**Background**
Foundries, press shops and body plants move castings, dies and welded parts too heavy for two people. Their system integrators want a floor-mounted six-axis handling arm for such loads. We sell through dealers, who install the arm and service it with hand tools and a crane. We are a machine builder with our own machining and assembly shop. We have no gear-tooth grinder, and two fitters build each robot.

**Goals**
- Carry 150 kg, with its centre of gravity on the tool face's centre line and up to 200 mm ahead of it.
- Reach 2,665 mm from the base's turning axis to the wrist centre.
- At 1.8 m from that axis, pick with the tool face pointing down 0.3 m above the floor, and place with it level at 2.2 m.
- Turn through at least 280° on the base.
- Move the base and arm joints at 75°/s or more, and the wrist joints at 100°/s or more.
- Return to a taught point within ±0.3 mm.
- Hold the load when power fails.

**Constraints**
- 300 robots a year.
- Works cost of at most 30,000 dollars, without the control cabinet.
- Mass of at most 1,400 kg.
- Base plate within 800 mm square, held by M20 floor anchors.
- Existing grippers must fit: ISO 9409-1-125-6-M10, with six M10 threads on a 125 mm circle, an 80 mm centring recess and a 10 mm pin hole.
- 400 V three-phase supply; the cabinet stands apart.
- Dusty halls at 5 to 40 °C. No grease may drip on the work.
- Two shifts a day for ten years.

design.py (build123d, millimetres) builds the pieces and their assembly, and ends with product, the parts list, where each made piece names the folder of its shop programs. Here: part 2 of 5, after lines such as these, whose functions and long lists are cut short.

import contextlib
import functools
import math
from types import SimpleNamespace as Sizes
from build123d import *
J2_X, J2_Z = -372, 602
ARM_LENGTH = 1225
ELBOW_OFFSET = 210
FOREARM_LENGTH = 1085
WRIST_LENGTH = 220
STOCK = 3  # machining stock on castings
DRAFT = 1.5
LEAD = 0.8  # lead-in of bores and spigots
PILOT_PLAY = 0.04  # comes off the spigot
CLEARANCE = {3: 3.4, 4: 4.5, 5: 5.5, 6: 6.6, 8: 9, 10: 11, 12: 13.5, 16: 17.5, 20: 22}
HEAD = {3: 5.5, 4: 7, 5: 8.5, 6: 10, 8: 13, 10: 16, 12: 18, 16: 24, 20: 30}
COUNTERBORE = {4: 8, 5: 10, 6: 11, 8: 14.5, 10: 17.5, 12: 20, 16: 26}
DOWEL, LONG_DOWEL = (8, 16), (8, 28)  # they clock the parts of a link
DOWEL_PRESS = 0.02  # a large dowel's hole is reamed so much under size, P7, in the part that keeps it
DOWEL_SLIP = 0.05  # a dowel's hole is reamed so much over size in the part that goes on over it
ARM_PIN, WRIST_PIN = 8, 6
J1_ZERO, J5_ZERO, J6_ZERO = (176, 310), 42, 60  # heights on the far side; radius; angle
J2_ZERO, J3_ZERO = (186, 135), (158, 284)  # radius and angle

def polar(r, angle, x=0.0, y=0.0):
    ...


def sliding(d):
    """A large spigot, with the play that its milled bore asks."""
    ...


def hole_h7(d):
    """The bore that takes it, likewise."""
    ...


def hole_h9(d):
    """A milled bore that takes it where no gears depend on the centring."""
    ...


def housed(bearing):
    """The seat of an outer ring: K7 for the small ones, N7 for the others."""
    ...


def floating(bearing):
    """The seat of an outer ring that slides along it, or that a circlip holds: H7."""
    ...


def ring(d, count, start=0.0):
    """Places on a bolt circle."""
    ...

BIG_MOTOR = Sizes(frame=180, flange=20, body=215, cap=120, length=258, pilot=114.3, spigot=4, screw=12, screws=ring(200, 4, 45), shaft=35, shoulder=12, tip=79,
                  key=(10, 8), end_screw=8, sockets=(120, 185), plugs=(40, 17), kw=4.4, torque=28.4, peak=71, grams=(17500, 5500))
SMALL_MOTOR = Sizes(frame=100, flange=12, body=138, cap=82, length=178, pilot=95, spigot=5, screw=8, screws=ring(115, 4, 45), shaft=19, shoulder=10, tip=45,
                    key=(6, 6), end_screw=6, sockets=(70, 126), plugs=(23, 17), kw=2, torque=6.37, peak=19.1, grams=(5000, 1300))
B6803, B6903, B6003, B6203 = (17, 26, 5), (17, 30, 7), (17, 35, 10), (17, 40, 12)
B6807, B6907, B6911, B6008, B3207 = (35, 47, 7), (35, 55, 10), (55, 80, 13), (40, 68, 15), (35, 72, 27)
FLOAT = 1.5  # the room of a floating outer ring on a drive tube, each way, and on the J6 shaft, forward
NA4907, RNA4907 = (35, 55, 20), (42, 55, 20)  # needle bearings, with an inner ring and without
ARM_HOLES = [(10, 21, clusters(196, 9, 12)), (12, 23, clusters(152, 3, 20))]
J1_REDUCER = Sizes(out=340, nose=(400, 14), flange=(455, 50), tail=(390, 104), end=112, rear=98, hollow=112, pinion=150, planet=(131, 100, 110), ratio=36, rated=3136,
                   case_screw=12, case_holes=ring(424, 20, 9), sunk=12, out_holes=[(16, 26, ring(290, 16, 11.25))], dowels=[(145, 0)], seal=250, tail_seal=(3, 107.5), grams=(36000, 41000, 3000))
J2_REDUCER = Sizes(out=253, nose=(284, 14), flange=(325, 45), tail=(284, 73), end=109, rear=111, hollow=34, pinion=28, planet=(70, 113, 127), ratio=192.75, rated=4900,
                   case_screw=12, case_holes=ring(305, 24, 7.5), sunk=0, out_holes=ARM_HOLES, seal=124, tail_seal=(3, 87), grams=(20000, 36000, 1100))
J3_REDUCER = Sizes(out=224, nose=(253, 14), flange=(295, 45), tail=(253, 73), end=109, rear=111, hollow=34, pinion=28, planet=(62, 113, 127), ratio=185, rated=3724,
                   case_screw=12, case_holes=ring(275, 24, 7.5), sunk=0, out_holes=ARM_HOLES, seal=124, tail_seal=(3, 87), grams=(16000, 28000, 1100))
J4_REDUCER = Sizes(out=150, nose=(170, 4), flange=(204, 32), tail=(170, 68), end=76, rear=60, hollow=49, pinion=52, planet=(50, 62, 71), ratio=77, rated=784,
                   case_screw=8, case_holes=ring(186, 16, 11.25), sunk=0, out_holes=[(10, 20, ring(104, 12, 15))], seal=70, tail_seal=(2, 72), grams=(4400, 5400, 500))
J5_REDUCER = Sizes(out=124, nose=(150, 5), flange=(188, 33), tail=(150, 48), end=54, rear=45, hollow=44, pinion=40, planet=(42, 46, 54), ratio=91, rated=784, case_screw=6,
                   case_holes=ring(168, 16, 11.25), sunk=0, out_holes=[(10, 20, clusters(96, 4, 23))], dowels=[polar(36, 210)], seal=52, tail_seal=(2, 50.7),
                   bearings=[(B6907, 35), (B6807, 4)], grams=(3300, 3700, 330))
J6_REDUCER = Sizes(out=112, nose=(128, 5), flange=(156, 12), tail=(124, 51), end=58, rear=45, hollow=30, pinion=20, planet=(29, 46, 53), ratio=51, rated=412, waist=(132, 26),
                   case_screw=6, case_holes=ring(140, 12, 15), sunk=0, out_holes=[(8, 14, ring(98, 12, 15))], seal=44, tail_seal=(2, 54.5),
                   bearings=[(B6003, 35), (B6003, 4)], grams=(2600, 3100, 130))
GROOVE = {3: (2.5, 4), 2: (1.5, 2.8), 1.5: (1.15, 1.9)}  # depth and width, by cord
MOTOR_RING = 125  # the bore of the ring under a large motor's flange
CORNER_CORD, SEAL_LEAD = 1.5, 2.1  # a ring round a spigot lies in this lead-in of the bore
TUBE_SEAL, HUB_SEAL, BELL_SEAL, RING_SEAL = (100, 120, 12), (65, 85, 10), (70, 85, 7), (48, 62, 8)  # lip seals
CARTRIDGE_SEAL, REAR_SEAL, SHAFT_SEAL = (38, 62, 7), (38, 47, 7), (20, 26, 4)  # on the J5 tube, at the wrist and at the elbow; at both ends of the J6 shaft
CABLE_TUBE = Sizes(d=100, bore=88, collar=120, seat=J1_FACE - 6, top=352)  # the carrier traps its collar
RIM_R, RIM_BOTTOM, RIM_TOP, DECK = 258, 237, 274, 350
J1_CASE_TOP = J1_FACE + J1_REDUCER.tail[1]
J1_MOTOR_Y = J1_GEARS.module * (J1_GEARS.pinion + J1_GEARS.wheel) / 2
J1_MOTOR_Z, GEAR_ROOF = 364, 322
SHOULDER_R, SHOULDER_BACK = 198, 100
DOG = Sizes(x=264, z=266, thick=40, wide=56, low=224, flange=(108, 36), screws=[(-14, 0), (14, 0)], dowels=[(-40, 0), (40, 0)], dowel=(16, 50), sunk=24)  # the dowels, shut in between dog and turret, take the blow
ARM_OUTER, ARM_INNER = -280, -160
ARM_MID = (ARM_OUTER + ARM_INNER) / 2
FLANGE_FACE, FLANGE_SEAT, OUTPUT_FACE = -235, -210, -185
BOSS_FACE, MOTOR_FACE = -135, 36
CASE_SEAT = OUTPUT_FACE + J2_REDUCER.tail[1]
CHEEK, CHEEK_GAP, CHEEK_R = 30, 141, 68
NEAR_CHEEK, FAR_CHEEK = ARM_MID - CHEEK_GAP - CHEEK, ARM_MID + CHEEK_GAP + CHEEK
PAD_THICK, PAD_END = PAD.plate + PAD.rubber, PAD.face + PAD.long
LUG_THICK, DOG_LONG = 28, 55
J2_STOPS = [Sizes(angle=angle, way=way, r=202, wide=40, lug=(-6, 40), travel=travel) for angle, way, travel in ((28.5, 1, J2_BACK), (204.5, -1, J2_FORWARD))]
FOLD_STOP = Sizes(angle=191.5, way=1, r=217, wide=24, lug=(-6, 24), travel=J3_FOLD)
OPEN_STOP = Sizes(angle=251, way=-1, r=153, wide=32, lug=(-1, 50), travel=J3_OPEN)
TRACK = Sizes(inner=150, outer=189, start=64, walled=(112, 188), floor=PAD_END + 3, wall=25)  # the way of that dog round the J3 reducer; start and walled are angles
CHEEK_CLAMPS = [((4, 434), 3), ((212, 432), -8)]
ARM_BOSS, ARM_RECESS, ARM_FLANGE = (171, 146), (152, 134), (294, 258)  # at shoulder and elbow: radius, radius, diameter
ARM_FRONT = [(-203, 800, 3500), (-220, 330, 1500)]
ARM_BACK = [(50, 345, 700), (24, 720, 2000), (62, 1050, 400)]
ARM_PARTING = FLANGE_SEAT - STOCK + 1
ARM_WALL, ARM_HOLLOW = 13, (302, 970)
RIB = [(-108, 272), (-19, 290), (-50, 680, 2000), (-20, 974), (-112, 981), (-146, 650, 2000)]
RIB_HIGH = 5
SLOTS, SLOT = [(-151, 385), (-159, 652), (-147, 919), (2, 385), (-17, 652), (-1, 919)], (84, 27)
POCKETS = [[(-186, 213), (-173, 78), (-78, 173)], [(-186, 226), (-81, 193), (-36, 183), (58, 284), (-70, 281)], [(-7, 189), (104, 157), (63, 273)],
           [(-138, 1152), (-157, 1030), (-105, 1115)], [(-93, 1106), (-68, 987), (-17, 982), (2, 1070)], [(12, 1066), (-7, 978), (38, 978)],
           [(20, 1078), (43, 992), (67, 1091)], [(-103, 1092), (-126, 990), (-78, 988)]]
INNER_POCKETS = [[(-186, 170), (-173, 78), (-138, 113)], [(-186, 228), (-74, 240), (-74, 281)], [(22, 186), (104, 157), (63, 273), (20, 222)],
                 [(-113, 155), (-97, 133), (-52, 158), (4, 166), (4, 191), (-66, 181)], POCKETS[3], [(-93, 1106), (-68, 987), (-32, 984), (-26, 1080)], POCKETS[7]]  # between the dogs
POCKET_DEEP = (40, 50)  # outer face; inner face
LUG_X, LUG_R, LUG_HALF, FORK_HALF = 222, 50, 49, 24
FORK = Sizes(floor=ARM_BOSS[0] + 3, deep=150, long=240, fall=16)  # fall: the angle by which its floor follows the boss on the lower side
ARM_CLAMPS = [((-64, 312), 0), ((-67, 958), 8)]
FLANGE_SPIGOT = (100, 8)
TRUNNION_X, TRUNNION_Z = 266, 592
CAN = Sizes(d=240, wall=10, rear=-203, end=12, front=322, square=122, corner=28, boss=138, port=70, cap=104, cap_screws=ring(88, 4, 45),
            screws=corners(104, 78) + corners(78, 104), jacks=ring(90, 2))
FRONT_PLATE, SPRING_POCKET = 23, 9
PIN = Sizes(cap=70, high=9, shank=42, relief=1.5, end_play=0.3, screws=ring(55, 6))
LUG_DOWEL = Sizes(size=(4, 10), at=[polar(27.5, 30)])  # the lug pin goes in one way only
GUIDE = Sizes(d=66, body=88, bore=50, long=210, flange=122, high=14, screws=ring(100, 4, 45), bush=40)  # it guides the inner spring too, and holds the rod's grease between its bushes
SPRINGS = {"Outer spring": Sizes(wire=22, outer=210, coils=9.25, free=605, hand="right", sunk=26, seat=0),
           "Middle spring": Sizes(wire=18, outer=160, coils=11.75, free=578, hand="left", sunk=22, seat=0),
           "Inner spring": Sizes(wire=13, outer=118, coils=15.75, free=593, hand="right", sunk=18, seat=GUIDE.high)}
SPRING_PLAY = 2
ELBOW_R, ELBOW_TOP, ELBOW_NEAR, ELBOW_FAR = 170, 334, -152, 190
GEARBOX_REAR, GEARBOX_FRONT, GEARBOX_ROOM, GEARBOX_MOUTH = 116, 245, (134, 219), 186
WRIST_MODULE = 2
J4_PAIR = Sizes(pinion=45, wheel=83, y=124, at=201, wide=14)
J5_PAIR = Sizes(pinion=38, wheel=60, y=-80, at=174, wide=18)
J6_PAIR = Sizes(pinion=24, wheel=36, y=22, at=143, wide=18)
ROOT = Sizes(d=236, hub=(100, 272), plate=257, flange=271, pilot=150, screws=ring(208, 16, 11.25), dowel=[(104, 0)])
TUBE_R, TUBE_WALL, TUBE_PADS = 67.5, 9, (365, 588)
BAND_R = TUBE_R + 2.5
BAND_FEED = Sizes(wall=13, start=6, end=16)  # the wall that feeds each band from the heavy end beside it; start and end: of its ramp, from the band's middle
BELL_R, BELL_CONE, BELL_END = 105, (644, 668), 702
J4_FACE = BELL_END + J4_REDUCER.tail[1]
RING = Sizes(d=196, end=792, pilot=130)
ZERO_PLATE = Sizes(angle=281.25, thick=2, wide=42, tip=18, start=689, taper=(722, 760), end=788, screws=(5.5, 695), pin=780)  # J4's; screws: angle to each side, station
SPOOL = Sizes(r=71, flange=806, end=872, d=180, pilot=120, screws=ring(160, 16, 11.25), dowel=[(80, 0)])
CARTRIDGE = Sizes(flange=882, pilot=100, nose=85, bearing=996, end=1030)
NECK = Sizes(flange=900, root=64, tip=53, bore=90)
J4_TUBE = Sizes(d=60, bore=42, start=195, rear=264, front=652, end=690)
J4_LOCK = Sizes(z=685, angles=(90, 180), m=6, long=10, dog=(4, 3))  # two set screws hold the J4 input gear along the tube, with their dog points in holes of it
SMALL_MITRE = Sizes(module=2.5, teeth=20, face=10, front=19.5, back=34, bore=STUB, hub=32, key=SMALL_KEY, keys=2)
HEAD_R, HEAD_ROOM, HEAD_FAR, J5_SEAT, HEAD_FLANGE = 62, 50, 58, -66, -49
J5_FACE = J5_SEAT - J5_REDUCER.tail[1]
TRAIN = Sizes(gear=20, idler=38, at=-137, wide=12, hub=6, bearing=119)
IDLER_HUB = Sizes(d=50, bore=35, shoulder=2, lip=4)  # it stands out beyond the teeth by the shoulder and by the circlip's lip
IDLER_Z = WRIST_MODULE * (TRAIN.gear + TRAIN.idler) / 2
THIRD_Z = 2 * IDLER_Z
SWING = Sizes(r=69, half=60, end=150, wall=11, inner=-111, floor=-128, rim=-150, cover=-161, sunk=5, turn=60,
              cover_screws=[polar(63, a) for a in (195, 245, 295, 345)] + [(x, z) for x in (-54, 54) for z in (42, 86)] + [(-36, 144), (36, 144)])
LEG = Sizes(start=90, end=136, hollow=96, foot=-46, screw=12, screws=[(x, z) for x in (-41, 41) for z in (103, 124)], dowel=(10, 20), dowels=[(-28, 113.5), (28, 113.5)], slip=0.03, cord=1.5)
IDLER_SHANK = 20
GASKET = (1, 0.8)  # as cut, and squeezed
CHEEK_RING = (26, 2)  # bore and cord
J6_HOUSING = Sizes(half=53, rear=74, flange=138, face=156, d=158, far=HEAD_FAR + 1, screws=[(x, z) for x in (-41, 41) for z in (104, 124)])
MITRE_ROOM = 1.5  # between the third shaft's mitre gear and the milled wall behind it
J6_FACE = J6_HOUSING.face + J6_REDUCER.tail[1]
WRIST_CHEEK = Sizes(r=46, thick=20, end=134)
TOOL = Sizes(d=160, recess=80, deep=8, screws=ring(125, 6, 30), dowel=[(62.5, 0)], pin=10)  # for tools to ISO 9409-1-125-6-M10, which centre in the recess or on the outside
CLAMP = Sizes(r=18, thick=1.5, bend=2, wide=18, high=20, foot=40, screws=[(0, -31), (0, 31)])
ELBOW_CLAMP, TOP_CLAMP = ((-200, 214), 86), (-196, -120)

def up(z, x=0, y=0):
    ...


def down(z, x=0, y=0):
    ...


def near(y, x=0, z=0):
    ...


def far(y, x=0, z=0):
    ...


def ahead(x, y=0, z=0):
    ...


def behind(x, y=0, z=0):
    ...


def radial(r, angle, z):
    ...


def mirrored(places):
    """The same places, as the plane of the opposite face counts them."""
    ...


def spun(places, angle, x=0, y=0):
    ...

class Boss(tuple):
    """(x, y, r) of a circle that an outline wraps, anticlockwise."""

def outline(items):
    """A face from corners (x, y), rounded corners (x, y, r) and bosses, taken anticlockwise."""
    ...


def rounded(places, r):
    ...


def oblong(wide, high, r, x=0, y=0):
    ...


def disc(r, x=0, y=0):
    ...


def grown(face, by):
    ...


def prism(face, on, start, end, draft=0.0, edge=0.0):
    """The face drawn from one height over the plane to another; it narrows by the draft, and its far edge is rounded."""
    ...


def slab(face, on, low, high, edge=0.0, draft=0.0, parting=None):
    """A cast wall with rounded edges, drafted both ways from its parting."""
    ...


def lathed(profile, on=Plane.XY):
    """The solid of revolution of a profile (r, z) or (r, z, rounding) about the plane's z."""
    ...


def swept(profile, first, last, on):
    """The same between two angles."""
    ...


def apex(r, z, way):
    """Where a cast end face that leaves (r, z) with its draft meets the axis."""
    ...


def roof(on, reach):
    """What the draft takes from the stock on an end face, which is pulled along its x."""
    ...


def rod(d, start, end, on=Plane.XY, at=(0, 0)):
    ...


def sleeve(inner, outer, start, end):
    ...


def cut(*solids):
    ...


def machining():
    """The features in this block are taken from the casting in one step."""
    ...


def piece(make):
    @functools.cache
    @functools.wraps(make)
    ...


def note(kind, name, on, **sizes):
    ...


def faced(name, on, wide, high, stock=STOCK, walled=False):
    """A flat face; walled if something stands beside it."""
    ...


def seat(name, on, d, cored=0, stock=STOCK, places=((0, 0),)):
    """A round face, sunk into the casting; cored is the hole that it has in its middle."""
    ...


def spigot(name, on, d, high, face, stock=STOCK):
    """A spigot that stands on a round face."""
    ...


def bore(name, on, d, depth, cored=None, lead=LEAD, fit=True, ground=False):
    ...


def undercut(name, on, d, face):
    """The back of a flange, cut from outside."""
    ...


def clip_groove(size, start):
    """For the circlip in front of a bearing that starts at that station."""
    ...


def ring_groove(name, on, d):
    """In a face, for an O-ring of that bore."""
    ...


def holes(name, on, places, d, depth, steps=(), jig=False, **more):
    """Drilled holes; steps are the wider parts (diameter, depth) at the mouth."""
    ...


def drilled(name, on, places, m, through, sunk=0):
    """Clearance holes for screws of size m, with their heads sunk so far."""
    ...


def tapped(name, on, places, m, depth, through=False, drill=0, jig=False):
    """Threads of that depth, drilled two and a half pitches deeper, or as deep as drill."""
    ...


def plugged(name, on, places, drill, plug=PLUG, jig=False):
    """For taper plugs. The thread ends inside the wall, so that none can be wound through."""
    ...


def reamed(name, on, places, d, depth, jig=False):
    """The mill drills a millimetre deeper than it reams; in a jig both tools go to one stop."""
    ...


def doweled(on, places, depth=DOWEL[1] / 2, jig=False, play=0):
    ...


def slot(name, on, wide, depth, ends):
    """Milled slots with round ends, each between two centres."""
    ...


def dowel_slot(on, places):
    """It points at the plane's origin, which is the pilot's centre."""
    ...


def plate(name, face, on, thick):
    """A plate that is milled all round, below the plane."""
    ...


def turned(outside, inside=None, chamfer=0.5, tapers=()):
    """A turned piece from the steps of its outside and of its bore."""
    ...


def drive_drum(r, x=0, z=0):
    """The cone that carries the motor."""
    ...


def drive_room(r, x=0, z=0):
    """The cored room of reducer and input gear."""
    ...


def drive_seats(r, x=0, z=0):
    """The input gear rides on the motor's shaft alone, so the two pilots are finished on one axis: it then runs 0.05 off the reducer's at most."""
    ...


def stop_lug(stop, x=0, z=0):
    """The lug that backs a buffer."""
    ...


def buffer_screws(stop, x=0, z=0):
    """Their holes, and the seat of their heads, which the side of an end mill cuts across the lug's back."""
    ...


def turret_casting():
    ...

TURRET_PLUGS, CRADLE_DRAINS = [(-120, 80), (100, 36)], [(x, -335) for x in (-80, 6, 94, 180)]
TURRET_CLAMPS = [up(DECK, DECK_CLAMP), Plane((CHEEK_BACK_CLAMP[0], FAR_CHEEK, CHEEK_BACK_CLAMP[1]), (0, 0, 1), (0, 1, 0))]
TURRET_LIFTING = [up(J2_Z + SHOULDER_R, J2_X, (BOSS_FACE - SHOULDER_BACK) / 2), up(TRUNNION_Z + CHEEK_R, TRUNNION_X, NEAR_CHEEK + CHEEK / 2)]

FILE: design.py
@piece
def make_turret():
    with BuildPart() as turret:
        add(turret_casting())
        with machining():
            seat("underside of the rim", down(RIM_BOTTOM), 2 * RIM_R + 24, cored=J1_REDUCER.flange[0] - 6)
            bore("skirt round the reducer", down(RIM_BOTTOM), J1_REDUCER.flange[0] + 3, J1_CASE_TOP - RIM_BOTTOM, cored=J1_REDUCER.tail[0] - 2 * STOCK, lead=0, fit=False)
            bore("pilot of the J1 reducer", down(J1_CASE_TOP), hole_h7(J1_REDUCER.tail[0]), 10)
            tapped("J1 case screws", down(J1_CASE_TOP), J1_REDUCER.case_holes, 12, 21)
            seat("face of the seal's boss", down(GEAR_ROOF), 150, cored=CABLE_TUBE.d)
            bore("seat of the tube's seal", down(GEAR_ROOF), TUBE_SEAL[1], TUBE_SEAL[2], cored=CABLE_TUBE.d + 6)
            faced("pad of the J1 motor", up(J1_MOTOR_Z, 0, J1_MOTOR_Y), 200, 202, walled=True)
            bore("pilot of the J1 motor", up(J1_MOTOR_Z, 0, J1_MOTOR_Y), hole_h7(BIG_MOTOR.pilot), 6, cored=86, lead=0.5)
            ring_groove("groove of the J1 motor's O-ring", up(J1_MOTOR_Z, 0, J1_MOTOR_Y), MOTOR_RING)
            tapped("J1 motor screws", up(J1_MOTOR_Z, 0, J1_MOTOR_Y), BIG_MOTOR.screws, 12, 24)
            plugged("J1 grease plugs", up(DECK), TURRET_PLUGS, DECK - GEAR_ROOF + 3)
            drive_seats(J2_REDUCER, J2_X, J2_Z)
            holes("clamping holes", near(BOSS_FACE, J2_X, J2_Z), [polar(184, a) for a in (19, 221)], 8, FAR_CHEEK - BOSS_FACE + 1)
            reamed("zero hole of J2", near(BOSS_FACE, J2_X, J2_Z), [polar(*J2_ZERO)], ARM_PIN, 16)
            reamed("zero hole of J1", far(RIM_R - 7.5, 0, J1_ZERO[1]), [(0, 0)], ARM_PIN, 12, jig=True)
            for stop in J2_STOPS:
                buffer_screws(stop, J2_X, J2_Z)
            for on in TURRET_CLAMPS:
                tapped("inner clamp screws", on, CLAMP.screws, 6, 11)
            for on in TURRET_LIFTING:
                tapped("lifting threads", on, [(0, 0)], 12, 21)
            for side, y in ((near, NEAR_CHEEK), (far, FAR_CHEEK)):
                on = side(y, TRUNNION_X, TRUNNION_Z)
                seat("face of the trunnion's cap", on, PIN.cap + 20)
                bore("bore of the trunnion", on, PIN.shank, CHEEK + 1, cored=0)
                tapped("trunnion cap screws", on, PIN.screws, 5, 11)
            for name, (at, angle) in zip(("front clamp screws", "rear clamp screws"), CHEEK_CLAMPS):
                tapped(name, near(NEAR_CHEEK), spun(CLAMP.screws, angle, *at), 6, 12, drill=CHEEK + 1)
            holes("drains of the cradle", up(DECK), CRADLE_DRAINS, 8, 30)
            tapped("dog screws", behind(DOG.x, 0, DOG.z), DOG.screws, 12, 21)
            reamed("dog dowels", behind(DOG.x, 0, DOG.z), DOG.dowels, DOG.dowel[0] - DOWEL_PRESS, DOG.sunk - 0.5, jig=True)  # the dowel's chamfer stands in the drill's cone
    return turret.part


# ================================================================ lower arm
def arm_outline():
    return outline([Boss((0, 0, ARM_BOSS[0])), *ARM_BACK, Boss((0, ARM_LENGTH, ARM_BOSS[1])), *ARM_FRONT])


def arm_room():
    """The cored room, with the slots that carry the core."""
    start, end = ARM_HOLLOW
    plan = outline([(51, start, 12), (32, 410, 500), (11, 720, 2000), (37, end, 12), (-166, end, 12), (-188, 800, 3000), (-202, 420, 1000), (-197, start, 12)])
    room = slab(plan, near(0), -ARM_INNER + ARM_WALL, -ARM_OUTER - ARM_WALL, 8)
    return room.fuse(*[slab(face, near(0), -ARM_INNER - 25, -ARM_OUTER + 25, 0, DRAFT, -ARM_PARTING) for face in arm_slots()])


def arm_slots():
    half = (SLOT[0] - SLOT[1]) / 2
    return [outline([Boss((x, z - half, SLOT[1] / 2 + 1.5)), Boss((x, z + half, SLOT[1] / 2 + 1.5))]) for x, z in SLOTS]


def arm_fork():
    """The cored gap between the lug's ears. Its floor clears the rod eye's foot with the forward buffer squeezed."""
    f, half, fall = FORK, FORK.long / 2, math.radians(FORK.fall)
    knee, mouth = f.floor * math.tan(fall / 2), f.floor + f.deep
    plan = rounded([(f.floor, -knee), (f.floor - (half - knee) * math.tan(fall), -half), (mouth, -half), (mouth, half), (f.floor, half)], 10)
    return slab(plan, near(ARM_MID), -FORK_HALF, FORK_HALF, 0, DRAFT, ARM_MID - ARM_PARTING)


def sector(inner, outer, first, last, z, flare=0):
    return rounded([polar(r, a, 0, z) for r, a in ((inner, first - flare), (outer, first), (outer, last), (inner, last + flare))], 4)


def dog_angles(stop):
    face = stop.angle + stop.way * (stop.travel + 1)
    return sorted((face, face + stop.way * math.degrees(DOG_LONG / (stop.r + stop.wide / 2))))


def dog(stop, z):
    """A block on the arm's inner face, which covers the whole buffer."""
    return prism(sector(stop.r + 1, stop.r + stop.wide + 1, *dog_angles(stop), z), near(ARM_INNER), 4, ARM_INNER - PAD_END, 1, 2)


@functools.cache
def lower_arm_casting():
    lug = outline([(100, -128), (164, -54, 80), Boss((LUG_X, 0, LUG_R)), (168, 80, 110), (108, 160), (60, 100)])
    with BuildPart() as arm:
        add(slab(arm_outline(), near(0), -ARM_INNER, -ARM_OUTER, 5, DRAFT, -ARM_PARTING))  # its edges have draft
        add(slab(lug, near(ARM_MID), -LUG_HALF, LUG_HALF, 4, DRAFT, ARM_MID - ARM_PARTING) - arm_fork())
        add(prism(disc(PIN.cap / 2 + 4, LUG_X), near(ARM_MID), LUG_HALF - 2, LUG_HALF + STOCK, 3))
        add(prism(outline(RIB), near(ARM_OUTER), -1, RIB_HIGH, 15))
        for z, recess, r in zip((0, ARM_LENGTH), ARM_RECESS, (J2_REDUCER, J3_REDUCER)):
            deep = FLANGE_SEAT - STOCK - ARM_OUTER
            cut(lathed([(0, -deep), (recess - 2.5, -deep), (recess, 0), (recess, 1), (0, 1)], near(ARM_OUTER, 0, z)))
            deep, pilot, nose = ARM_INNER - OUTPUT_FACE - STOCK, r.out / 2 - STOCK, r.nose[0] / 2 + 4.5
            cut(lathed([(0, -deep), (pilot - 0.5, -deep), (pilot, -15), (nose, -15, 3), (nose + 1, 1), (0, 1)], far(ARM_INNER, 0, z)))
        for places in POCKETS:
            cut(prism(rounded(places, 5), near(0), -ARM_OUTER + RIB_HIGH, -ARM_OUTER - POCKET_DEEP[0], 3, 2))
        for places in INNER_POCKETS:
            cut(prism(rounded(places, 5), near(0), -ARM_INNER, -ARM_INNER + POCKET_DEEP[1], 2, 2))
        first, last = dog_angles(OPEN_STOP)  # this dog stands on a tab
        add(prism(sector(ARM_BOSS[1] - 8, OPEN_STOP.r + OPEN_STOP.wide + 4, first - 1, last + 1, ARM_LENGTH, 9), near(0), -ARM_PARTING, 1 - ARM_INNER, DRAFT))
        add([*(dog(stop, 0) for stop in J2_STOPS), dog(FOLD_STOP, ARM_LENGTH), dog(OPEN_STOP, ARM_LENGTH)])
        cut(arm_room())
    return arm.part


@piece
def make_lower_arm():
    with BuildPart() as arm:
        add(lower_arm_casting())
        with machining():
            for z, flange, r in zip((0, ARM_LENGTH), ARM_FLANGE, (J2_REDUCER, J3_REDUCER)):
                bore("pilot of the reducer's carrier", far(ARM_INNER - 15, 0, z), hole_h9(r.out), ARM_INNER - 15 - OUTPUT_FACE, cored=0)
                for m, _, places in ARM_HOLES:
                    drilled(f"M{m} carrier screws", far(OUTPUT_FACE, 0, z), mirrored(places), m, OUTPUT_FACE - FLANGE_SEAT + STOCK)
                seat("seat of the flange", near(FLANGE_SEAT, 0, z), flange + 3)
                bore("pilot of the flange", near(FLANGE_SEAT, 0, z), FLANGE_SPIGOT[0], FLANGE_SPIGOT[1] + 1, cored=0)
            ear = near(ARM_MID - LUG_HALF, LUG_X)
            seat("face of the pin's cap", ear, PIN.cap + 9)
            bore("bore of the lug", ear, RNA4907[0], 2 * LUG_HALF + 1, cored=0)
            tapped("pin cap screws", ear, PIN.screws, 5, 11)
            reamed("dowel hole", ear, LUG_DOWEL.at, LUG_DOWEL.size[0], LUG_DOWEL.size[1] / 2 + 0.5)
            clamps = [p for at, angle in ARM_CLAMPS for p in spun(CLAMP.screws, 90 - angle, *at)]
            tapped("clamp screws", near(ARM_OUTER - RIB_HIGH), clamps, 6, 11, drill=ARM_WALL + RIB_HIGH + 1)
            tapped("threads for a dress pack", far(ARM_INNER), mirrored(clamps), 6, 11, drill=ARM_WALL + 1)
            reamed("zero holes", far(ARM_INNER), mirrored([polar(*J2_ZERO), polar(*J3_ZERO, 0, ARM_LENGTH)]), ARM_PIN, ARM_INNER - ARM_OUTER - POCKET_DEEP[0] + 1)
    return arm.part


# ================================================================ elbow
def motor_place(pair):
    """Where a wrist motor stands from the forearm's axis: (up, y)."""
    return math.sqrt((WRIST_MODULE * (pair.pinion + pair.wheel) / 2) ** 2 - pair.y ** 2), pair.y


WRIST_PAIRS = (J5_PAIR, J6_PAIR, J4_PAIR)
EYE_BOLT_ANGLE = 55  # the eye bolt lifts the elbow housing, not the robot
ROOT_DOWEL = (LONG_DOWEL[1] - ROOT.plate + GEARBOX_FRONT) / 2  # how far it stands out on each side of the bearing plate


def gearbox_room():
    """The cored room of the wrist's spur gears, with its mouth and the motors' holes."""
    on = behind(0, 0, ELBOW_OFFSET)
    pinions = [Boss((*motor_place(pair)[::-1], 54)) for pair in WRIST_PAIRS[::-1]]
    room = slab(outline([Boss((0, 0, GEARBOX_MOUTH / 2 + 1)), *pinions, Boss((-92, -20, 36))]), on, -GEARBOX_ROOM[1], -GEARBOX_ROOM[0], 6)
    return room.fuse(rod(GEARBOX_MOUTH - 2 * STOCK, -GEARBOX_FRONT - 30, -GEARBOX_ROOM[1] + 10, on),
                     *[rod(SMALL_MOTOR.pilot - 2 * STOCK, -GEARBOX_ROOM[0] - 10, -GEARBOX_REAR + 30, on, p[:2]) for p in pinions])


def dog_track():
    """The cored way of the dog that ends J3's opening. It runs round the seat of the reducer, and straight on to the buffer's lug."""
    t, top, seat_, out = TRACK, -ARM_INNER, STOCK - CASE_SEAT, TRACK.outer + TRACK.wall
    section = [(t.inner - 10, top), (t.inner - 10, seat_), (t.inner - 3, seat_), (t.inner, seat_ - 5), (t.inner, -t.floor, 3), (out, -t.floor), (out, top)]
    wall = swept([(t.outer, top + 1), (t.outer, -t.floor - 1), (out + 1, -t.floor - 1), (out + 1, top + 1)], *t.walled, near(0))
    bed = near(0).location * prism(outline(section), Plane.XZ, 0, -PAD_THICK).rotate(Axis.Z, OPEN_STOP.angle)
    return (swept(section, t.start, OPEN_STOP.angle, near(0)) - wall).fuse(bed)


@functools.cache
def elbow_casting():
    front, rear = -GEARBOX_FRONT + 1, -GEARBOX_REAR - 2
    box = outline([(ELBOW_NEAR, ELBOW_TOP, 10), (ELBOW_NEAR, 170, 20), (-80, 92, 40), (60, 92, 60), (ELBOW_FAR, 190, 30), (ELBOW_FAR, ELBOW_TOP - 25, 30), (130, ELBOW_TOP, 80)])
    side = outline([(front, 184), (front, 0, 8), (-210, -14, 20), Boss((0, 0, ELBOW_R)), (-70, 184)])
    web = outline([(front, ELBOW_TOP, 8), (front, 160, 8), (-146, 96), (-112, 136, 120), (-50, 167), (-46, 174), (rear + 2, 204, 100), (rear + 2, ELBOW_TOP, 8)])
    with BuildPart() as elbow:
        add(slab(box, behind(0), front, rear, 6))
        add(slab(side, near(0), SHOULDER_BACK + 3, -BOSS_FACE, 6))
        add(slab(web, near(0), -BOSS_FACE - 2, -ELBOW_NEAR + 1, 3))
        add(drive_drum(J3_REDUCER))
        # a channel carries the side wall round the dog's track
        back, out = -TRACK.floor - TRACK.wall, TRACK.outer + TRACK.wall + 1
        add(prism(grown(side, -1), near(0), SHOULDER_BACK + 10, back, 0, 4) & swept([(100, back - 1), (out, back - 1), (out, -BOSS_FACE), (100, -BOSS_FACE)], TRACK.start - 8, OPEN_STOP.angle + 10, near(0)))
        # the front wall and a rib tie the gearbox to the drum
        add(slab(outline([(-110, 0), (-80, 0, 10), (70, 106), (70, 130), (-110, 130)]), behind(0), front + 1, front + 23, 5))
        add(slab(outline([(-236, 150), (-236, 86, 10), (-100, 10), (-20, 100), (-125, 176)]), near(0), -14, 14, 5))
        for z in (-40, 40):  # ribs from the rim to the drum, on which it stands in the mill
            add(slab(outline([(110, -120), (ELBOW_R, -120, 8), (ELBOW_R, -16, 8), (110, 10)]), up(z), -7, 7, 3))
        add(rod(ROOT.d, -20, STOCK, ahead(-GEARBOX_FRONT, 0, ELBOW_OFFSET)))
        for pair in WRIST_PAIRS:
            high, y = motor_place(pair)
            add(prism(oblong(SMALL_MOTOR.frame + 3, SMALL_MOTOR.frame + 3, 8), behind(-GEARBOX_REAR, y, ELBOW_OFFSET + high), -10, STOCK))
        add(slab(outline([(140, -22), (196, -12, 6), (211, 34, 8), (205, 56, 8), (132, 102)]).rotate(Axis.Z, OPEN_STOP.angle + 5), near(0), back + 1, -BOSS_FACE - 1, 4))
        cut(dog_track())
        add([stop_lug(FOLD_STOP), stop_lug(OPEN_STOP)])
        add(prism(oblong(46, 40, 4).rotate(Axis.Z, -30), near(ELBOW_NEAR - 1, -168, 146), -4, 4, 10))
        cut(drive_room(J3_REDUCER))
        cut(gearbox_room())
    return elbow.part


EYE_BOLT_SEAT = Plane(Rot(0, -EYE_BOLT_ANGLE, 0) * behind(ELBOW_R, -119).location)
GEARBOX_WALL, GEARBOX_PLUGS = behind(-GEARBOX_REAR - 2, 0, ELBOW_OFFSET), [(-40, -22), (50, -40)]  # fill and drain
TOP_CLAMP_SEAT = Plane((*TOP_CLAMP, ELBOW_TOP), (0, 1, 0), (0, 0, 1))


@piece
def make_elbow_housing():
    with BuildPart() as elbow:
        add(elbow_casting())
        with machining():
            drive_seats(J3_REDUCER)
            for stop in (FOLD_STOP, OPEN_STOP):
                buffer_screws(stop)
            holes("clamping holes", near(BOSS_FACE), [polar(169, 256), polar(195, 271), (-196, 50)], 8, TRACK.floor + TRACK.wall - BOSS_FACE + 1)
            reamed("zero hole", near(BOSS_FACE), [polar(*J3_ZERO)], ARM_PIN, 16)
            tapped("clamp screws", TOP_CLAMP_SEAT, CLAMP.screws, 6, 11)
            tapped("clamp screws", near(ELBOW_NEAR - 1), spun(CLAMP.screws, ELBOW_CLAMP[1], *ELBOW_CLAMP[0]), 6, 11)
            mouth = ahead(-GEARBOX_FRONT, 0, ELBOW_OFFSET)
            seat("face of the forearm", mouth, ROOT.d + 10, cored=GEARBOX_MOUTH - 2 * STOCK)
            bore("pilot of the bearing plate", mouth, GEARBOX_MOUTH, GEARBOX_FRONT - GEARBOX_ROOM[1] + 2, lead=SEAL_LEAD)
            tapped("forearm screws", mouth, ROOT.screws, 12, 17, drill=20)
            doweled(mouth, spun(ROOT.dowel, 90), ROOT_DOWEL, play=DOWEL_SLIP)
            for pair in WRIST_PAIRS:
                high, y = motor_place(pair)
                faced("face of a wrist motor", behind(-GEARBOX_REAR, y, ELBOW_OFFSET + high), SMALL_MOTOR.frame + 5, SMALL_MOTOR.frame + 5, walled=True)
                bore("pilot of a wrist motor", behind(-GEARBOX_REAR, y, ELBOW_OFFSET + high), hole_h7(SMALL_MOTOR.pilot), GEARBOX_ROOM[0] - GEARBOX_REAR + 1, lead=SEAL_LEAD)
                tapped("wrist motor screws", behind(-GEARBOX_REAR, y, ELBOW_OFFSET + high), SMALL_MOTOR.screws, 8, 10)
            plugged("gearbox plugs", GEARBOX_WALL, GEARBOX_PLUGS, GEARBOX_ROOM[0] - GEARBOX_REAR + 2)
            tapped("eye bolt", EYE_BOLT_SEAT, [(0, 0)], 8, 15)
    return elbow.part


# ================================================================ forearm
def round_core(profile):
    return lathed([apex(*profile[0], -2), *profile, apex(*profile[-1], 2)])


FRONT_BEARING = J4_TUBE.front
BELL_FILL = Plane((0, -TUBE_R - (BELL_R - TUBE_R) / 3, BELL_CONE[0] + (BELL_CONE[1] - BELL_CONE[0]) / 3), (1, 0, 0), (0, BELL_CONE[0] - BELL_CONE[1], TUBE_R - BELL_R))  # on the cone
BELL_PLUGS = [radial(BELL_R, angle, J4_LOCK.z) for angle in J4_LOCK.angles]  # vent and drain; the key reaches the input gear's set screws through them
ZERO_SCREWS = [radial(BELL_R, ZERO_PLATE.angle + way * ZERO_PLATE.screws[0], ZERO_PLATE.screws[1]) for way in (-1, 1)]
BELL_FLOOR = FRONT_BEARING + 25
BELL_SEAL_AT = BELL_FLOOR - BELL_SEAL[2]

def forearm_room():
    """The cored room of the shafts."""
    inner, root, bearing, tail = TUBE_R - TUBE_WALL, ROOT.pilot / 2 - STOCK, B6911[1] / 2 - STOCK, J4_REDUCER.tail[0] / 2 - STOCK
    (rear, front), feed = TUBE_PADS, BAND_FEED
    return round_core([(root, ROOT.plate - 70), (root, ROOT.flange + 8, 30), (BAND_R - feed.wall, rear - feed.end, 20), (inner, rear - feed.start, 20),
                       (inner, front + feed.start, 20), (TUBE_R - feed.wall, front + feed.end, 20), (TUBE_R - feed.wall, FRONT_BEARING - 12, 8), (35, FRONT_BEARING - 8), (35, FRONT_BEARING - FLOAT + STOCK),
                       (bearing, FRONT_BEARING - FLOAT + STOCK), (bearing, BELL_FLOOR), (tail, BELL_FLOOR, 8), (tail, BELL_END + 70)])


@functools.cache
def forearm_casting():
    root, r = ROOT.d / 2, TUBE_R
    with BuildPart() as tube:
        add(lathed([(0, ROOT.plate - 6), (root, ROOT.plate - 6), (root, ROOT.flange + 1.6), (92, ROOT.flange + 4.6), (r, 355, 120),
                    (r, BELL_CONE[0], 10), (BELL_R, BELL_CONE[1], 8), (BELL_R, BELL_END + 6), (0, BELL_END + 6)]))
        cut(roof(down(ROOT.plate), root + 1), roof(up(BELL_END), BELL_R + 1))
        for z in TUBE_PADS:  # bands, each with a pad for a dress pack
            add(lathed([(0, z - 15), (r - 1, z - 14), (BAND_R, z - 11, 3), (BAND_R, z + 11, 3), (r - 1, z + 14), (0, z + 15)]))
            add(prism(oblong(60, 24, 3), behind(0, 0, z), r - 20, r + 17, 3, 2))
        cut(forearm_room())
    return tube.part


@piece
def make_forearm_tube():
    with BuildPart() as tube:
        add(forearm_casting())
        with machining():
            seat("rear face", down(ROOT.plate), ROOT.d + 4, cored=ROOT.pilot - 2 * STOCK, stock=STOCK + 2)
            bore("pilot of the bearing plate", down(ROOT.plate), ROOT.pilot, 12)
            undercut("face of the screws", up(ROOT.flange), 188, ROOT.d)
            seat("front face", up(BELL_END), 2 * BELL_R + 4, cored=J4_REDUCER.tail[0] - 2 * STOCK, stock=4)
            bore("pilot of the J4 reducer", up(BELL_END), hole_h7(J4_REDUCER.tail[0]), 10)
            bore("seat of the seal", up(BELL_FLOOR), BELL_SEAL[1], BELL_SEAL[2], cored=B6911[1] - 2 * STOCK)
            bore("seat of the bearing", up(BELL_SEAL_AT), floating(B6911), BELL_SEAL_AT - FRONT_BEARING + FLOAT, cored=70)
            doweled(down(ROOT.plate), ROOT.dowel, ROOT_DOWEL, jig=True, play=DOWEL_SLIP)
            for on in ZERO_SCREWS:
                tapped("zero plate screws", on, [(0, 0)], 5, 7)
            drilled("forearm screws", down(ROOT.plate), ROOT.screws, 12, ROOT.flange - ROOT.plate)
            tapped("J4 case screws", up(BELL_END), J4_REDUCER.case_holes, 8, 16)
            for z in TUBE_PADS:
                tapped("threads for a dress pack", behind(TUBE_R + 17, 0, z), [(-15, 0), (15, 0)], 6, 10)
            for on, depth in zip((BELL_FILL, *BELL_PLUGS), (35, 28, 28)):
                plugged("grease plug", on, [(0, 0)], depth, jig=True)
    return tube.part


def zero_plate_edge():
    """One side of its outline: (station, half the width)."""
    p = ZERO_PLATE
    return [(p.start, p.wide / 2), (p.taper[0], p.wide / 2), (p.taper[1], p.tip / 2), (p.end, p.tip / 2)]


@piece
def make_zero_plate():
    """Rolled to the bell; it reaches over the reducer to the output ring, and lies on the side +x."""
    p, edge = ZERO_PLATE, zero_plate_edge()
    with BuildPart() as plate_:
        add(sleeve(2 * BELL_R, 2 * (BELL_R + p.thick), p.start, p.end))
        add(prism(rounded([(z, -y) for z, y in edge] + edge[::-1], 3), radial(0, 0, 0), 0, 2 * BELL_R), mode=Mode.INTERSECT)
        cut(rod(WRIST_PIN + 0.1, -1, 4, radial(BELL_R, 0, p.pin)), *[rod(CLEARANCE[5], -1, 4, radial(BELL_R, way * p.screws[0], p.screws[1])) for way in (-1, 1)])
    return plate_.part


@piece
def make_bearing_plate():
    rear, front = GEARBOX_FRONT - 6, J4_TUBE.rear
    with BuildPart() as plate_:
        turned([(sliding(GEARBOX_MOUTH), rear), (ROOT.d, GEARBOX_FRONT), (ROOT.pilot - PILOT_PLAY, ROOT.plate), (ROOT.hub[0], front), (ROOT.hub[1],)],
               [(HUB_SEAL[1], rear), (74, rear + HUB_SEAL[2]), (floating(B6911), front - B6911[2]), (ROOT.hub[1],)], LEAD)
        clip_groove(B6911, front - B6911[2])
        drilled("forearm screws", up(ROOT.plate), ROOT.screws, 12, ROOT.plate - GEARBOX_FRONT)
        doweled(up(ROOT.plate), ROOT.dowel, ROOT.plate - GEARBOX_FRONT)
    return plate_.part


@piece
def make_output_ring():
    rear = J4_FACE - 3
    with BuildPart() as ring_:
        turned([(RING.d, rear), (RING.end,)], [(hole_h7(J4_REDUCER.out), rear), (RING_SEAL[0] + 4, J4_FACE), (RING_SEAL[1], RING.end - 4 - RING_SEAL[2]), (RING.pilot, RING.end - 4), (RING.end,)], LEAD)
        drilled("carrier screws", up(RING.end - 4), J4_REDUCER.out_holes[0][2], 10, RING.end - 4 - J4_FACE, sunk=10)
        tapped("spool screws", up(RING.end), SPOOL.screws, 8, 14, drill=RING.end - rear + 1)
        doweled(up(RING.end), SPOOL.dowel)
        reamed("zero hole", radial(RING.d / 2, ZERO_PLATE.angle, ZERO_PLATE.pin), [(0, 0)], WRIST_PIN, 8, jig=True)
    return ring_.part


NECK_DOWEL = (LONG_DOWEL[1] - CARTRIDGE.flange + SPOOL.end) / 2  # how far it stands out on each side of the cartridge's flange


def spool_room():
    r = SPOOL.pilot / 2 - STOCK
    return round_core([(r - 1.5, RING.end - 40), (r, SPOOL.flange), (r, SPOOL.end + STOCK), (r - 1.5, SPOOL.end + 40)])


@functools.cache
def spool_casting():
    rear, front = RING.end - 3.5 - STOCK, SPOOL.end + STOCK
    with BuildPart() as spool:
        add(lathed([(0, rear), (RING.pilot / 2 + 2.5, rear), (RING.pilot / 2 + STOCK, RING.end - 2.5, 2), (RING.d / 2 - 0.4, RING.end - 2.5), (RING.d / 2, SPOOL.flange + 2),
                    (SPOOL.r, SPOOL.flange + 2, 3), (SPOOL.r, 853, 6), (SPOOL.d / 2, 862, 4), (SPOOL.d / 2 - 0.3, front), (0, front)]))
        cut(spool_room())
    return spool.part


@piece
def make_spool():
    with BuildPart() as spool:
        add(spool_casting())
        seat("end of the spigot", down(RING.end - 3.5), RING.pilot + 10, cored=SPOOL.pilot - 2 * STOCK - 2)
        spigot("rear spigot", down(RING.end), RING.pilot - PILOT_PLAY, 3.5, RING.d + 4)
        seat("front face", up(SPOOL.end), SPOOL.d + 4, cored=SPOOL.pilot - 2 * STOCK)
        bore("pilot of the cartridge", up(SPOOL.end), SPOOL.pilot, 6)
        undercut("face of the screws", up(SPOOL.flange), 2 * SPOOL.r + 3, RING.d)
        drilled("spool screws", down(RING.end), SPOOL.screws, 8, SPOOL.flange - RING.end)
        tapped("wrist screws", up(SPOOL.end), SPOOL.screws, 10, 17, through=True)  # a long 6 mm bit passes through these threads to the spool screws
        doweled(down(RING.end), SPOOL.dowel, jig=True, play=DOWEL_SLIP)
        doweled(up(SPOOL.end), SPOOL.dowel, NECK_DOWEL, jig=True, play=DOWEL_SLIP)
    return spool.part


CARTRIDGE_SEAL_AT = CARTRIDGE.bearing - 1 - CARTRIDGE_SEAL[2]


def cartridge_room():
    seat_, seal = B3207[1] / 2 - STOCK, CARTRIDGE_SEAL[1] / 2 - STOCK
    return round_core([(38.5, SPOOL.end - 40), (40, CARTRIDGE.flange, 30), (31, CARTRIDGE.flange + 30, 30), (seal, CARTRIDGE_SEAL_AT - 4), (seal, CARTRIDGE.bearing + STOCK), (seat_, CARTRIDGE.bearing + STOCK),
                       (seat_, CARTRIDGE.end + STOCK), (seat_ - 1.5, CARTRIDGE.end + 40)])


@functools.cache
def cartridge_casting():
    rear, r, shoulder = SPOOL.end - 4 - STOCK, SPOOL.d / 2, CARTRIDGE.flange + 8 + STOCK
    with BuildPart() as cartridge:
        add(lathed([(0, rear), (SPOOL.pilot / 2 + 2.5, rear), (SPOOL.pilot / 2 + STOCK, SPOOL.end - 2.5, 2), (r - 0.3, SPOOL.end - 2.5), (r, CARTRIDGE.flange + 2.5),
                    (CARTRIDGE.pilot / 2 + STOCK, CARTRIDGE.flange + 2.5, 2), (CARTRIDGE.pilot / 2 + 2.5, shoulder), (CARTRIDGE.nose / 2 + 4.7, shoulder, 2),
                    (CARTRIDGE.nose / 2 + 2, CARTRIDGE.end + STOCK), (0, CARTRIDGE.end + STOCK)]))
        cut(cartridge_room())
    return cartridge.part


@piece
def make_bevel_cartridge():
    with BuildPart() as cartridge:
        add(cartridge_casting())
        seat("end of the spigot", down(SPOOL.end - 4), SPOOL.pilot + 10, cored=78)
        spigot("rear spigot", down(SPOOL.end), SPOOL.pilot - PILOT_PLAY, 4, SPOOL.d + 4)
        seat("end of the nose", up(CARTRIDGE.end), CARTRIDGE.nose + 8, cored=B3207[1] - 2 * STOCK)
        spigot("nose", up(CARTRIDGE.flange + 8), CARTRIDGE.nose, CARTRIDGE.end - CARTRIDGE.flange - 8, CARTRIDGE.pilot + 8)
        spigot("front spigot", up(CARTRIDGE.flange), CARTRIDGE.pilot - PILOT_PLAY, 8, SPOOL.d + 4)
        bore("seat of the bearing", up(CARTRIDGE.end), floating(B3207), CARTRIDGE.end - CARTRIDGE.bearing, cored=CARTRIDGE_SEAL[1] - 2 * STOCK)
        bore("seat of the seal", up(CARTRIDGE.bearing), CARTRIDGE_SEAL[1], CARTRIDGE.bearing - CARTRIDGE_SEAL_AT)
        clip_groove(B3207, CARTRIDGE.bearing)
        drilled("wrist screws", down(SPOOL.end), SPOOL.screws, 10, CARTRIDGE.flange - SPOOL.end)
        doweled(down(SPOOL.end), SPOOL.dowel, CARTRIDGE.flange - SPOOL.end)
    return cartridge.part


# ================================================================ wrist
NECK_END = CARTRIDGE.flange - FOREARM_LENGTH
HEAD_PLUGS = [up(HEAD_R - 0.5, 0, 10), behind(HEAD_R - 0.5, 10)]  # fill and drain


def head_room():
    """The cored room of the mitre gears."""
    pilot = CARTRIDGE.pilot / 2 - STOCK
    neck = round_core([(pilot, NECK_END - 50), (pilot, NECK_END + 40), (NECK.bore / 2, NECK_END + 70), (NECK.bore / 2, -8)])
    tail = J5_REDUCER.tail[0] / 2 - STOCK
    return neck.fuse(lathed([apex(tail, J5_SEAT - 40, -2), (tail, J5_SEAT - 40), (tail, J5_SEAT + 4), (HEAD_ROOM, J5_SEAT + 4), (HEAD_ROOM, 47, 14), (0, 47)], far(0)))


@functools.cache
def wrist_housing_casting():
    r, flange, rim = SPOOL.d / 2, NECK.flange - FOREARM_LENGTH, J5_REDUCER.flange[0] / 2
    with BuildPart() as housing:
        add(lathed([(0, J5_SEAT - 6), (rim - 1, J5_SEAT - 6), (rim, HEAD_FLANGE - 1.5, 3), (HEAD_R, HEAD_FLANGE + 1.5, 5), (HEAD_R - 1, HEAD_FAR - 2.8, 16),
                    (31, HEAD_FAR - 1), (29, HEAD_FAR + 2), (B6008[0] / 2 + STOCK + 2, HEAD_FAR + 4), (B6008[0] / 2 + 2, HEAD_FAR + 19), apex(B6008[0] / 2, HEAD_FAR + 19, 1)], far(0)))
        add(lathed([(0, NECK_END - 6), (r, NECK_END - 6), (r, flange + 1.8), (NECK.root + 6, flange + 4.2, 4), (NECK.root - 3, flange + 22, 60), (NECK.tip, -80, 200), (NECK.tip - 1, -12), (0, -12)]))
        cut(head_room(), roof(near(J5_SEAT), rim + 1), roof(down(NECK_END), r + 1))
    return housing.part


@piece
def make_wrist_housing():
    with BuildPart() as housing:
        add(wrist_housing_casting())
        with machining():
            seat("face of the J5 reducer", near(J5_SEAT), J5_REDUCER.flange[0] + 6, cored=J5_REDUCER.tail[0] - 2 * STOCK, stock=4)
            bore("pilot of the J5 reducer", near(J5_SEAT), hole_h7(J5_REDUCER.tail[0]), 7, cored=2 * HEAD_ROOM)
            tapped("J5 case screws", near(J5_SEAT), J5_REDUCER.case_holes, 6, 12, drill=HEAD_FLANGE - J5_SEAT + 1)
            seat("end of the journal", far(HEAD_FAR + 17), 52)
            spigot("journal of the cheek's bearing", far(HEAD_FAR + 2), B6008[0] + 0.02, 15, 66)
            spigot("shoulder of the journal", far(HEAD_FAR), 49, 2, 70)
            seat("rear face", down(NECK_END), SPOOL.d + 6, cored=CARTRIDGE.pilot - 2 * STOCK, stock=4)
            bore("pilot of the cartridge", down(NECK_END), CARTRIDGE.pilot, 15, lead=SEAL_LEAD)
            drilled("wrist screws", down(NECK_END), SPOOL.screws, 10, NECK.flange - CARTRIDGE.flange + STOCK)
            doweled(down(NECK_END), SPOOL.dowel, NECK_DOWEL, play=DOWEL_SLIP)
            reamed("zero hole", far(HEAD_FAR - 1), [(0, J5_ZERO)], WRIST_PIN, 5)
            flange = NECK.flange - FOREARM_LENGTH
            cut(sleeve(143, 2 * SPOOL.d, flange, flange + 5))
            note("back", "face of the screws", down(NECK_END), d=143, face=SPOOL.d, depth=flange - NECK_END, wide=5)
            for on in HEAD_PLUGS:
                plugged("grease plug", on, [(0, 0)], HEAD_R - HEAD_ROOM + 2, jig=True)
    return housing.part


BODY_RIM = SWING.rim + GASKET[1]


def swing_outline(less=0):
    half, end = SWING.half - less, SWING.end - less
    with BuildSketch() as plan:
        Circle(SWING.r - less)
        add(oblong(2 * half, end + 20, 16 - less / 2, 0, end / 2 - 10))
        fillet(plan.vertices().filter_by(lambda v: 0 < v.Y < 60), 30)
    return plan.face()


def swing_room():
    """The plan of the gear train's room, and of its bay for the leg's screws."""
    (x, first), (_, last), r = LEG.screws[-2], LEG.screws[-1], HEAD[LEG.screw] / 2 + 3
    return swing_outline(SWING.wall), oblong(2 * (x + r), last - first + 2 * r, r - 1, 0, (first + last) / 2)


@functools.cache
def swing_body_casting():
    floor, root, foot, draft = -SWING.floor, -SWING.inner, -LEG.foot - STOCK, 1
    leg = oblong(2 * J6_HOUSING.half + 6, LEG.end - LEG.start, 8, 0, (LEG.start + LEG.end) / 2)
    hollow = lathed([(0, root), (LEG.hollow, root), (LEG.hollow + (root - foot) * math.tan(math.radians(1.1 * draft)), foot), (0, foot)], near(0))
    with BuildPart() as body:
        add(slab(swing_outline(), near(0), root - STOCK, -BODY_RIM + STOCK, 0, draft, floor))
        add(prism(leg, near(0), root, foot, draft) - hollow)
        for plan in swing_room():
            cut(prism(plan, near(0), -BODY_RIM + STOCK, floor, 2, 2))
    return body.part


@piece
def make_swing_body():
    with BuildPart() as body:
        add(swing_body_casting())
        with machining():
            faced("foot of the leg", far(LEG.foot, 0, (LEG.start + LEG.end) / 2), 130, 56)
            seat("face round the pilot", far(SWING.inner), 2 * SWING.r + 24)
            bore("pilot of the J5 carrier", far(SWING.inner), hole_h7(J5_REDUCER.out), SWING.inner - J5_FACE, cored=0, lead=0.5)
            faced("rim", near(BODY_RIM, 0, 40), 2 * SWING.r + 16, 234)
            floor = SWING.floor + 1
            seat("spot faces of the leg screws", near(floor), COUNTERBORE[LEG.screw], stock=1, places=LEG.screws)
            drilled("carrier screws", near(SWING.floor - 2), SWING_SCREWS, 10, J5_FACE - SWING.floor + 2, sunk=SWING.sunk + 2)
            dowel_slot(far(J5_FACE), mirrored(SWING_DOWELS))
            drilled("leg screws", near(floor), LEG.screws, LEG.screw, LEG.foot - floor)
            for z, depth in ((0, J5_FACE - floor), (THIRD_Z, LEG.foot - floor)):
                holes("way of a cross shaft", near(SWING.floor, 0, z), [(0, 0)], 23, depth + 2)
                bore("seat of a bearing", near(SWING.floor, 0, z), floating(B6903), -SWING.floor - TRAIN.bearing + END_PLAY, cored=23, lead=0.4)
            seat("face of the idler pin", near(floor, 0, IDLER_Z), IDLER_SHANK + 6, stock=1)
            reamed("seat of the idler pin", near(floor, 0, IDLER_Z), [(0, 0)], IDLER_SHANK, J5_FACE - floor + 4)
            leg_dowels(far(LEG.foot), LEG.slip)
            for on in SWING_PLUGS:
                plugged("grease plug", on, [(0, 0)], SWING.wall + 2, jig=True)
            tapped("cover screws", near(BODY_RIM), SWING.cover_screws, 4, 9)
    return body.part


def leg_dowels(on, play):
    reamed("leg dowels", on, LEG.dowels, LEG.dowel[0] + play, LEG.dowel[1] / 2 + 0.5)


# The twelve screws hold 3,300 N m by friction, against J5's peak of 1,950
SWING_SCREWS, SWING_DOWELS = spun(J5_REDUCER.out_holes[0][2], SWING.turn), spun(J5_REDUCER.dowels, SWING.turn)  # the idler lies over a crank, between two groups of screws
SWING_PLUGS = [side(x, (SWING.floor + SWING.rim) / 2, 65) for side, x in ((behind, SWING.half), (ahead, -SWING.half))]  # fill and drain
COVER_TOP = SWING.rim - 6


@functools.cache
def swing_cover_casting():
    with BuildPart() as cover:
        add(prism(swing_outline(0.5), near(0), -SWING.rim - 2, -COVER_TOP, 2, 1.5))
        add(prism(swing_outline(SWING.wall + 2), near(0), -COVER_TOP - 1, -SWING.cover, 20))
        add(lathed([(0, 0), (24, 0), (22, 3, 1), (15, 3, 1), (13.5, 1), (0, 1)], near(SWING.cover)))
    return cover.part


@piece
def make_swing_cover():
    with BuildPart() as cover:
        add(swing_cover_casting())
        faced("joint face", far(SWING.rim, 0, 40), 2 * SWING.r + 16, 234, stock=2)
        for z, d in ((0, 26), (IDLER_Z, IDLER_HUB.d + 4), (THIRD_Z, 26)):
            bore("room of a gear's end", far(SWING.rim, 0, z), d, 6.5, cored=0, lead=0, fit=False)
        drilled("cover screws", far(SWING.rim), SWING.cover_screws, 4, SWING.rim - COVER_TOP)
    return cover.part


@piece
def make_swing_gasket():
    with BuildPart() as gasket:
        with BuildSketch():
            add(swing_outline(0.5))
            for plan in swing_room():
                add(plan, mode=Mode.SUBTRACT)
            with Locations(*SWING.cover_screws):
                Circle(CLEARANCE[4] / 2, mode=Mode.SUBTRACT)
        extrude(amount=GASKET[0])
    return gasket.part


def j6_room():
    """The cored room of the second mitre pair."""
    flange = J6_HOUSING.flange
    room = prism(outline([Boss((0, THIRD_Z, 30)), (30, flange + 4), (-30, flange + 4)]), near(0), -44, 30)
    return room.fuse(rod(46, 29, SMALL_MITRE.back + MITRE_ROOM - STOCK, near(0, 0, THIRD_Z)), round_core([(38, flange - 5), (38, J6_HOUSING.face + STOCK), (36, J6_HOUSING.face + 70)]))


@functools.cache
def j6_housing_casting():
    h = J6_HOUSING
    side = outline([(-h.half - 6, h.flange + 2), (-h.half - 6, 100.6), (-15, h.rear, 20), (15, h.rear, 20), (h.half + 6, 100.6), (h.half + 6, h.flange + 2)])
    with BuildPart() as housing:
        add(prism(side, near(0), -h.far - STOCK, -LEG.foot + STOCK))
        add(prism(oblong(2 * h.half + 1.6, h.far - LEG.foot + 2 * STOCK, 2, 0, (h.far + LEG.foot) / 2), Plane.XY, h.flange + 2, h.rear - 1, 1.2), mode=Mode.INTERSECT)
        add(lathed([(0, h.rear - 1), (h.d / 2 - 4.5, h.rear - 1), (h.d / 2 - 3, h.flange + 2), (0, h.flange + 2)]), mode=Mode.INTERSECT)
        add(lathed([(0, h.flange), (h.d / 2 - 0.5, h.flange, 3), (h.d / 2, h.face + STOCK), (0, h.face + STOCK)]))
        cut(j6_room())
    return housing.part


J6_DRAIN = ahead(-J6_HOUSING.half - 0.6, 8, THIRD_Z + 6)  # the cheek's plug fills


@piece
def make_j6_housing():
    h = J6_HOUSING
    with BuildPart() as housing:
        add(j6_housing_casting())
        seat("face of the J6 reducer", up(h.face), h.d + 6, cored=76)
        bore("pilot of the J6 reducer", up(h.face), hole_h7(J6_REDUCER.tail[0]), J6_REDUCER.end - J6_REDUCER.tail[1] + 1, cored=76)
        tapped("J6 case screws", up(h.face), J6_REDUCER.case_holes, 6, h.face - h.flange, through=True)
        wide, reach = 17, SMALL_MITRE.hub / 2 + 3
        middle = wide / 2 - SMALL_MITRE.back - MITRE_ROOM
        slot("wall behind the mitre gear", up(h.face), wide, h.face - THIRD_Z + reach, [((5 - reach, middle), (reach - 5, middle))])
        for side, y, screws, m in ((near, LEG.foot, LEG.screws, LEG.screw), (far, h.far, h.screws, 8)):
            faced("side face", side(y, 0, h.flange - 35), 130, 69, walled=True)
            tapped("side screws", side(y), screws, m, 22)
        foot, (deep, round_) = near(LEG.foot, 0, THIRD_Z), GROOVE[LEG.cord]
        holes("way of the cross shaft", foot, [(0, 0)], 23, 15)
        bore("recess of the leg's O-ring", foot, B6903[1] + 2 * round_, deep, cored=23, lead=0, fit=False)  # the ring lies round the bearing
        bore("seat of the bearing", foot.offset(-deep), housed(B6903), B6903[2] - deep, cored=23, lead=0.3)
        leg_dowels(near(LEG.foot), -DOWEL_PRESS)
        plugged("grease plug", J6_DRAIN, [(0, 0)], h.half - 26, jig=True)
        reamed("zero hole", radial(h.d / 2, J6_ZERO, h.face - 9), [(0, 0)], WRIST_PIN, 8, jig=True)
        holes("way to the end screw", far(h.far, 0, THIRD_Z), [(0, 0)], 23, 18)
        bore("recess of the O-ring", far(h.far, 0, THIRD_Z), CHEEK_RING[0] + 2 * CHEEK_RING[1], GROOVE[CHEEK_RING[1]][0], cored=23, lead=0, fit=False)
    return housing.part


CHEEK_PLUG = far(J6_HOUSING.far + WRIST_CHEEK.thick, 0, THIRD_Z)


@piece
def make_wrist_cheek():
    c, half = WRIST_CHEEK, J6_HOUSING.half
    with BuildPart() as cheek:
        plate("outline", outline([Boss((0, 0, c.r)), (half, 96, 40), (half, c.end, 8), (-half, c.end, 8), (-half, 96, 40)]), near(J6_HOUSING.far), c.thick)
        bore("seat of the bearing", near(J6_HOUSING.far), floating(B6008), B6008[2] + 2, cored=0)  # the reducer alone holds the swinging body along its axis
        reamed("zero hole", near(J6_HOUSING.far), [(0, J5_ZERO)], WRIST_PIN, c.thick + 0.5)
        drilled("cheek screws", far(J6_HOUSING.far + c.thick), J6_HOUSING.screws, 8, c.thick, sunk=8.5)
        plugged("grease plug", CHEEK_PLUG, [(0, 0)], c.thick + 0.5)
    return cheek.part


@piece
def make_tool_flange():
    rear, floor = J6_FACE - 3, WRIST_LENGTH - TOOL.deep
    with BuildPart() as flange:
        turned([(TOOL.d, rear), (WRIST_LENGTH,)], [(hole_h7(J6_REDUCER.out), rear), (0, J6_FACE), (TOOL.recess, floor), (WRIST_LENGTH,)], 1)
        drilled("carrier screws", up(WRIST_LENGTH), J6_REDUCER.out_holes[0][2], 8, WRIST_LENGTH - J6_FACE, sunk=TOOL.deep + 0.5)
        tapped("tool screws", up(WRIST_LENGTH), TOOL.screws, 10, WRIST_LENGTH - rear, through=True)
        reamed("pin hole", up(WRIST_LENGTH), TOOL.dowel, TOOL.pin, WRIST_LENGTH - rear + 0.5)
        reamed("zero hole", radial(TOOL.d / 2, J6_ZERO, WRIST_LENGTH - 7), [(0, 0)], WRIST_PIN, 8, jig=True)
    return flange.part


# ================================================================ joint flanges
@piece
def make_joint_flange(d):
    thick = FLANGE_SEAT - FLANGE_FACE
    with BuildPart() as flange:
        turned([(FLANGE_SPIGOT[0] - PILOT_PLAY, -FLANGE_SPIGOT[1]), (d, 0), (thick,)], chamfer=1)
        for m, _, places in ARM_HOLES:
            drilled(f"M{m} carrier screws", up(thick), places, m, thick, sunk=m + 3)
        tapped("jacking threads", up(thick), ring(152, 3, 130), 6, 12)
    return flange.part


# ================================================================ balancer
def can_room():
    return round_core([(CAN.cap / 2 + 3, CAN.rear - 70), (CAN.cap / 2 + 3, CAN.rear), (CAN.port / 2, CAN.rear), (CAN.port / 2, CAN.rear + CAN.end), (CAN.d / 2 - CAN.wall, CAN.rear + CAN.end, 8), (CAN.d / 2 - CAN.wall, CAN.front + 90)])


def can_square():
    s = CAN.square
    return outline([(s - 2.5, s, CAN.corner), (2.5 - s, s, CAN.corner), (-s - 0.5, 0), (2.5 - s, -s, CAN.corner), (s - 2.5, -s, CAN.corner), (s + 0.5, 0)])


@functools.cache
def can_casting():
    r = CAN.d / 2
    with BuildPart() as can:
        add(lathed([apex(r, CAN.rear + 2, -1), (r, CAN.rear + 2, 12), (r, CAN.front), (0, CAN.front)]))
        flare = lathed([(0, CAN.front - 110), (r - 1, CAN.front - 110), (r + 8, CAN.front - 62, 120), (r + 46, CAN.front - 24), (r + 46, CAN.front + 1.6), apex(r + 46, CAN.front + 1.6, 1)])
        add(prism(can_square(), Plane.XY, CAN.front - 120, CAN.front + 12) & flare)
        for side in (near, far):
            add(prism(disc(48), side(0), r - 22, CAN.boss + STOCK, 6))
        add(slab(oblong(30, 44, 6, -r - 1, -36), near(0), -20, 20, 3, 3))
        cut(can_room())
    return can.part


@piece
def make_balancer_can():
    with BuildPart() as can:
        add(can_casting())
        with machining():
            faced("front face", up(CAN.front), 2 * CAN.square + 20, 2 * CAN.square + 20, stock=STOCK + 2)
            bore("pilot of the front plate", up(CAN.front), CAN.d - 2 * CAN.wall + 4, 6, cored=CAN.d - 2 * CAN.wall)
            tapped("front plate screws", up(CAN.front), CAN.screws, 12, 23)
            tapped("cap screws", down(CAN.rear), CAN.cap_screws, 5, CAN.end, through=True)
            # two M12 screws in these, under the cap, push the piston and take the springs off the lug pin while it goes in or out
            tapped("jacking threads", down(CAN.rear), CAN.jacks, 12, CAN.end, through=True)
            for side, y in ((near, -CAN.boss), (far, CAN.boss)):
                seat("face of a trunnion boss", side(y), 100)
                bore("seat of a trunnion bearing", side(y), housed(NA4907), NA4907[2], cored=0)
                bore("relief of the inner ring", side(y).offset(-NA4907[2]), NA4907[1] - 7, PIN.relief, cored=0, lead=0, fit=False)
    return can.part


def spring_bore(spring):
    """The step that centres it."""
    return spring.outer - 2 * spring.wire - SPRING_PLAY


PLATE_BACK, SPRING_SEAT, GUIDE_END = CAN.front - 4, CAN.front + SPRING_POCKET, CAN.front + FRONT_PLATE


@piece
def make_front_plate():
    with BuildPart() as plate_:
        plate("outline", oblong(2 * CAN.square, 2 * CAN.square, CAN.corner), down(PLATE_BACK), GUIDE_END - PLATE_BACK)
        spigot("spigot", down(CAN.front), CAN.d - 2 * CAN.wall + 4 - 0.1, 4, 340)
        bore("seat of the springs", down(PLATE_BACK), SPRINGS["Outer spring"].outer + SPRING_PLAY, SPRING_SEAT - PLATE_BACK, cored=0, fit=False)
        bore("seat of the guide tube", down(SPRING_SEAT), GUIDE.d, GUIDE_END - SPRING_SEAT + 0.5, cored=0)
        drilled("front plate screws", up(GUIDE_END), CAN.screws, 12, FRONT_PLATE, sunk=12.5)
        drilled("guide screws", up(GUIDE_END), GUIDE.screws, 6, GUIDE_END - PLATE_BACK)
    return plate_.part
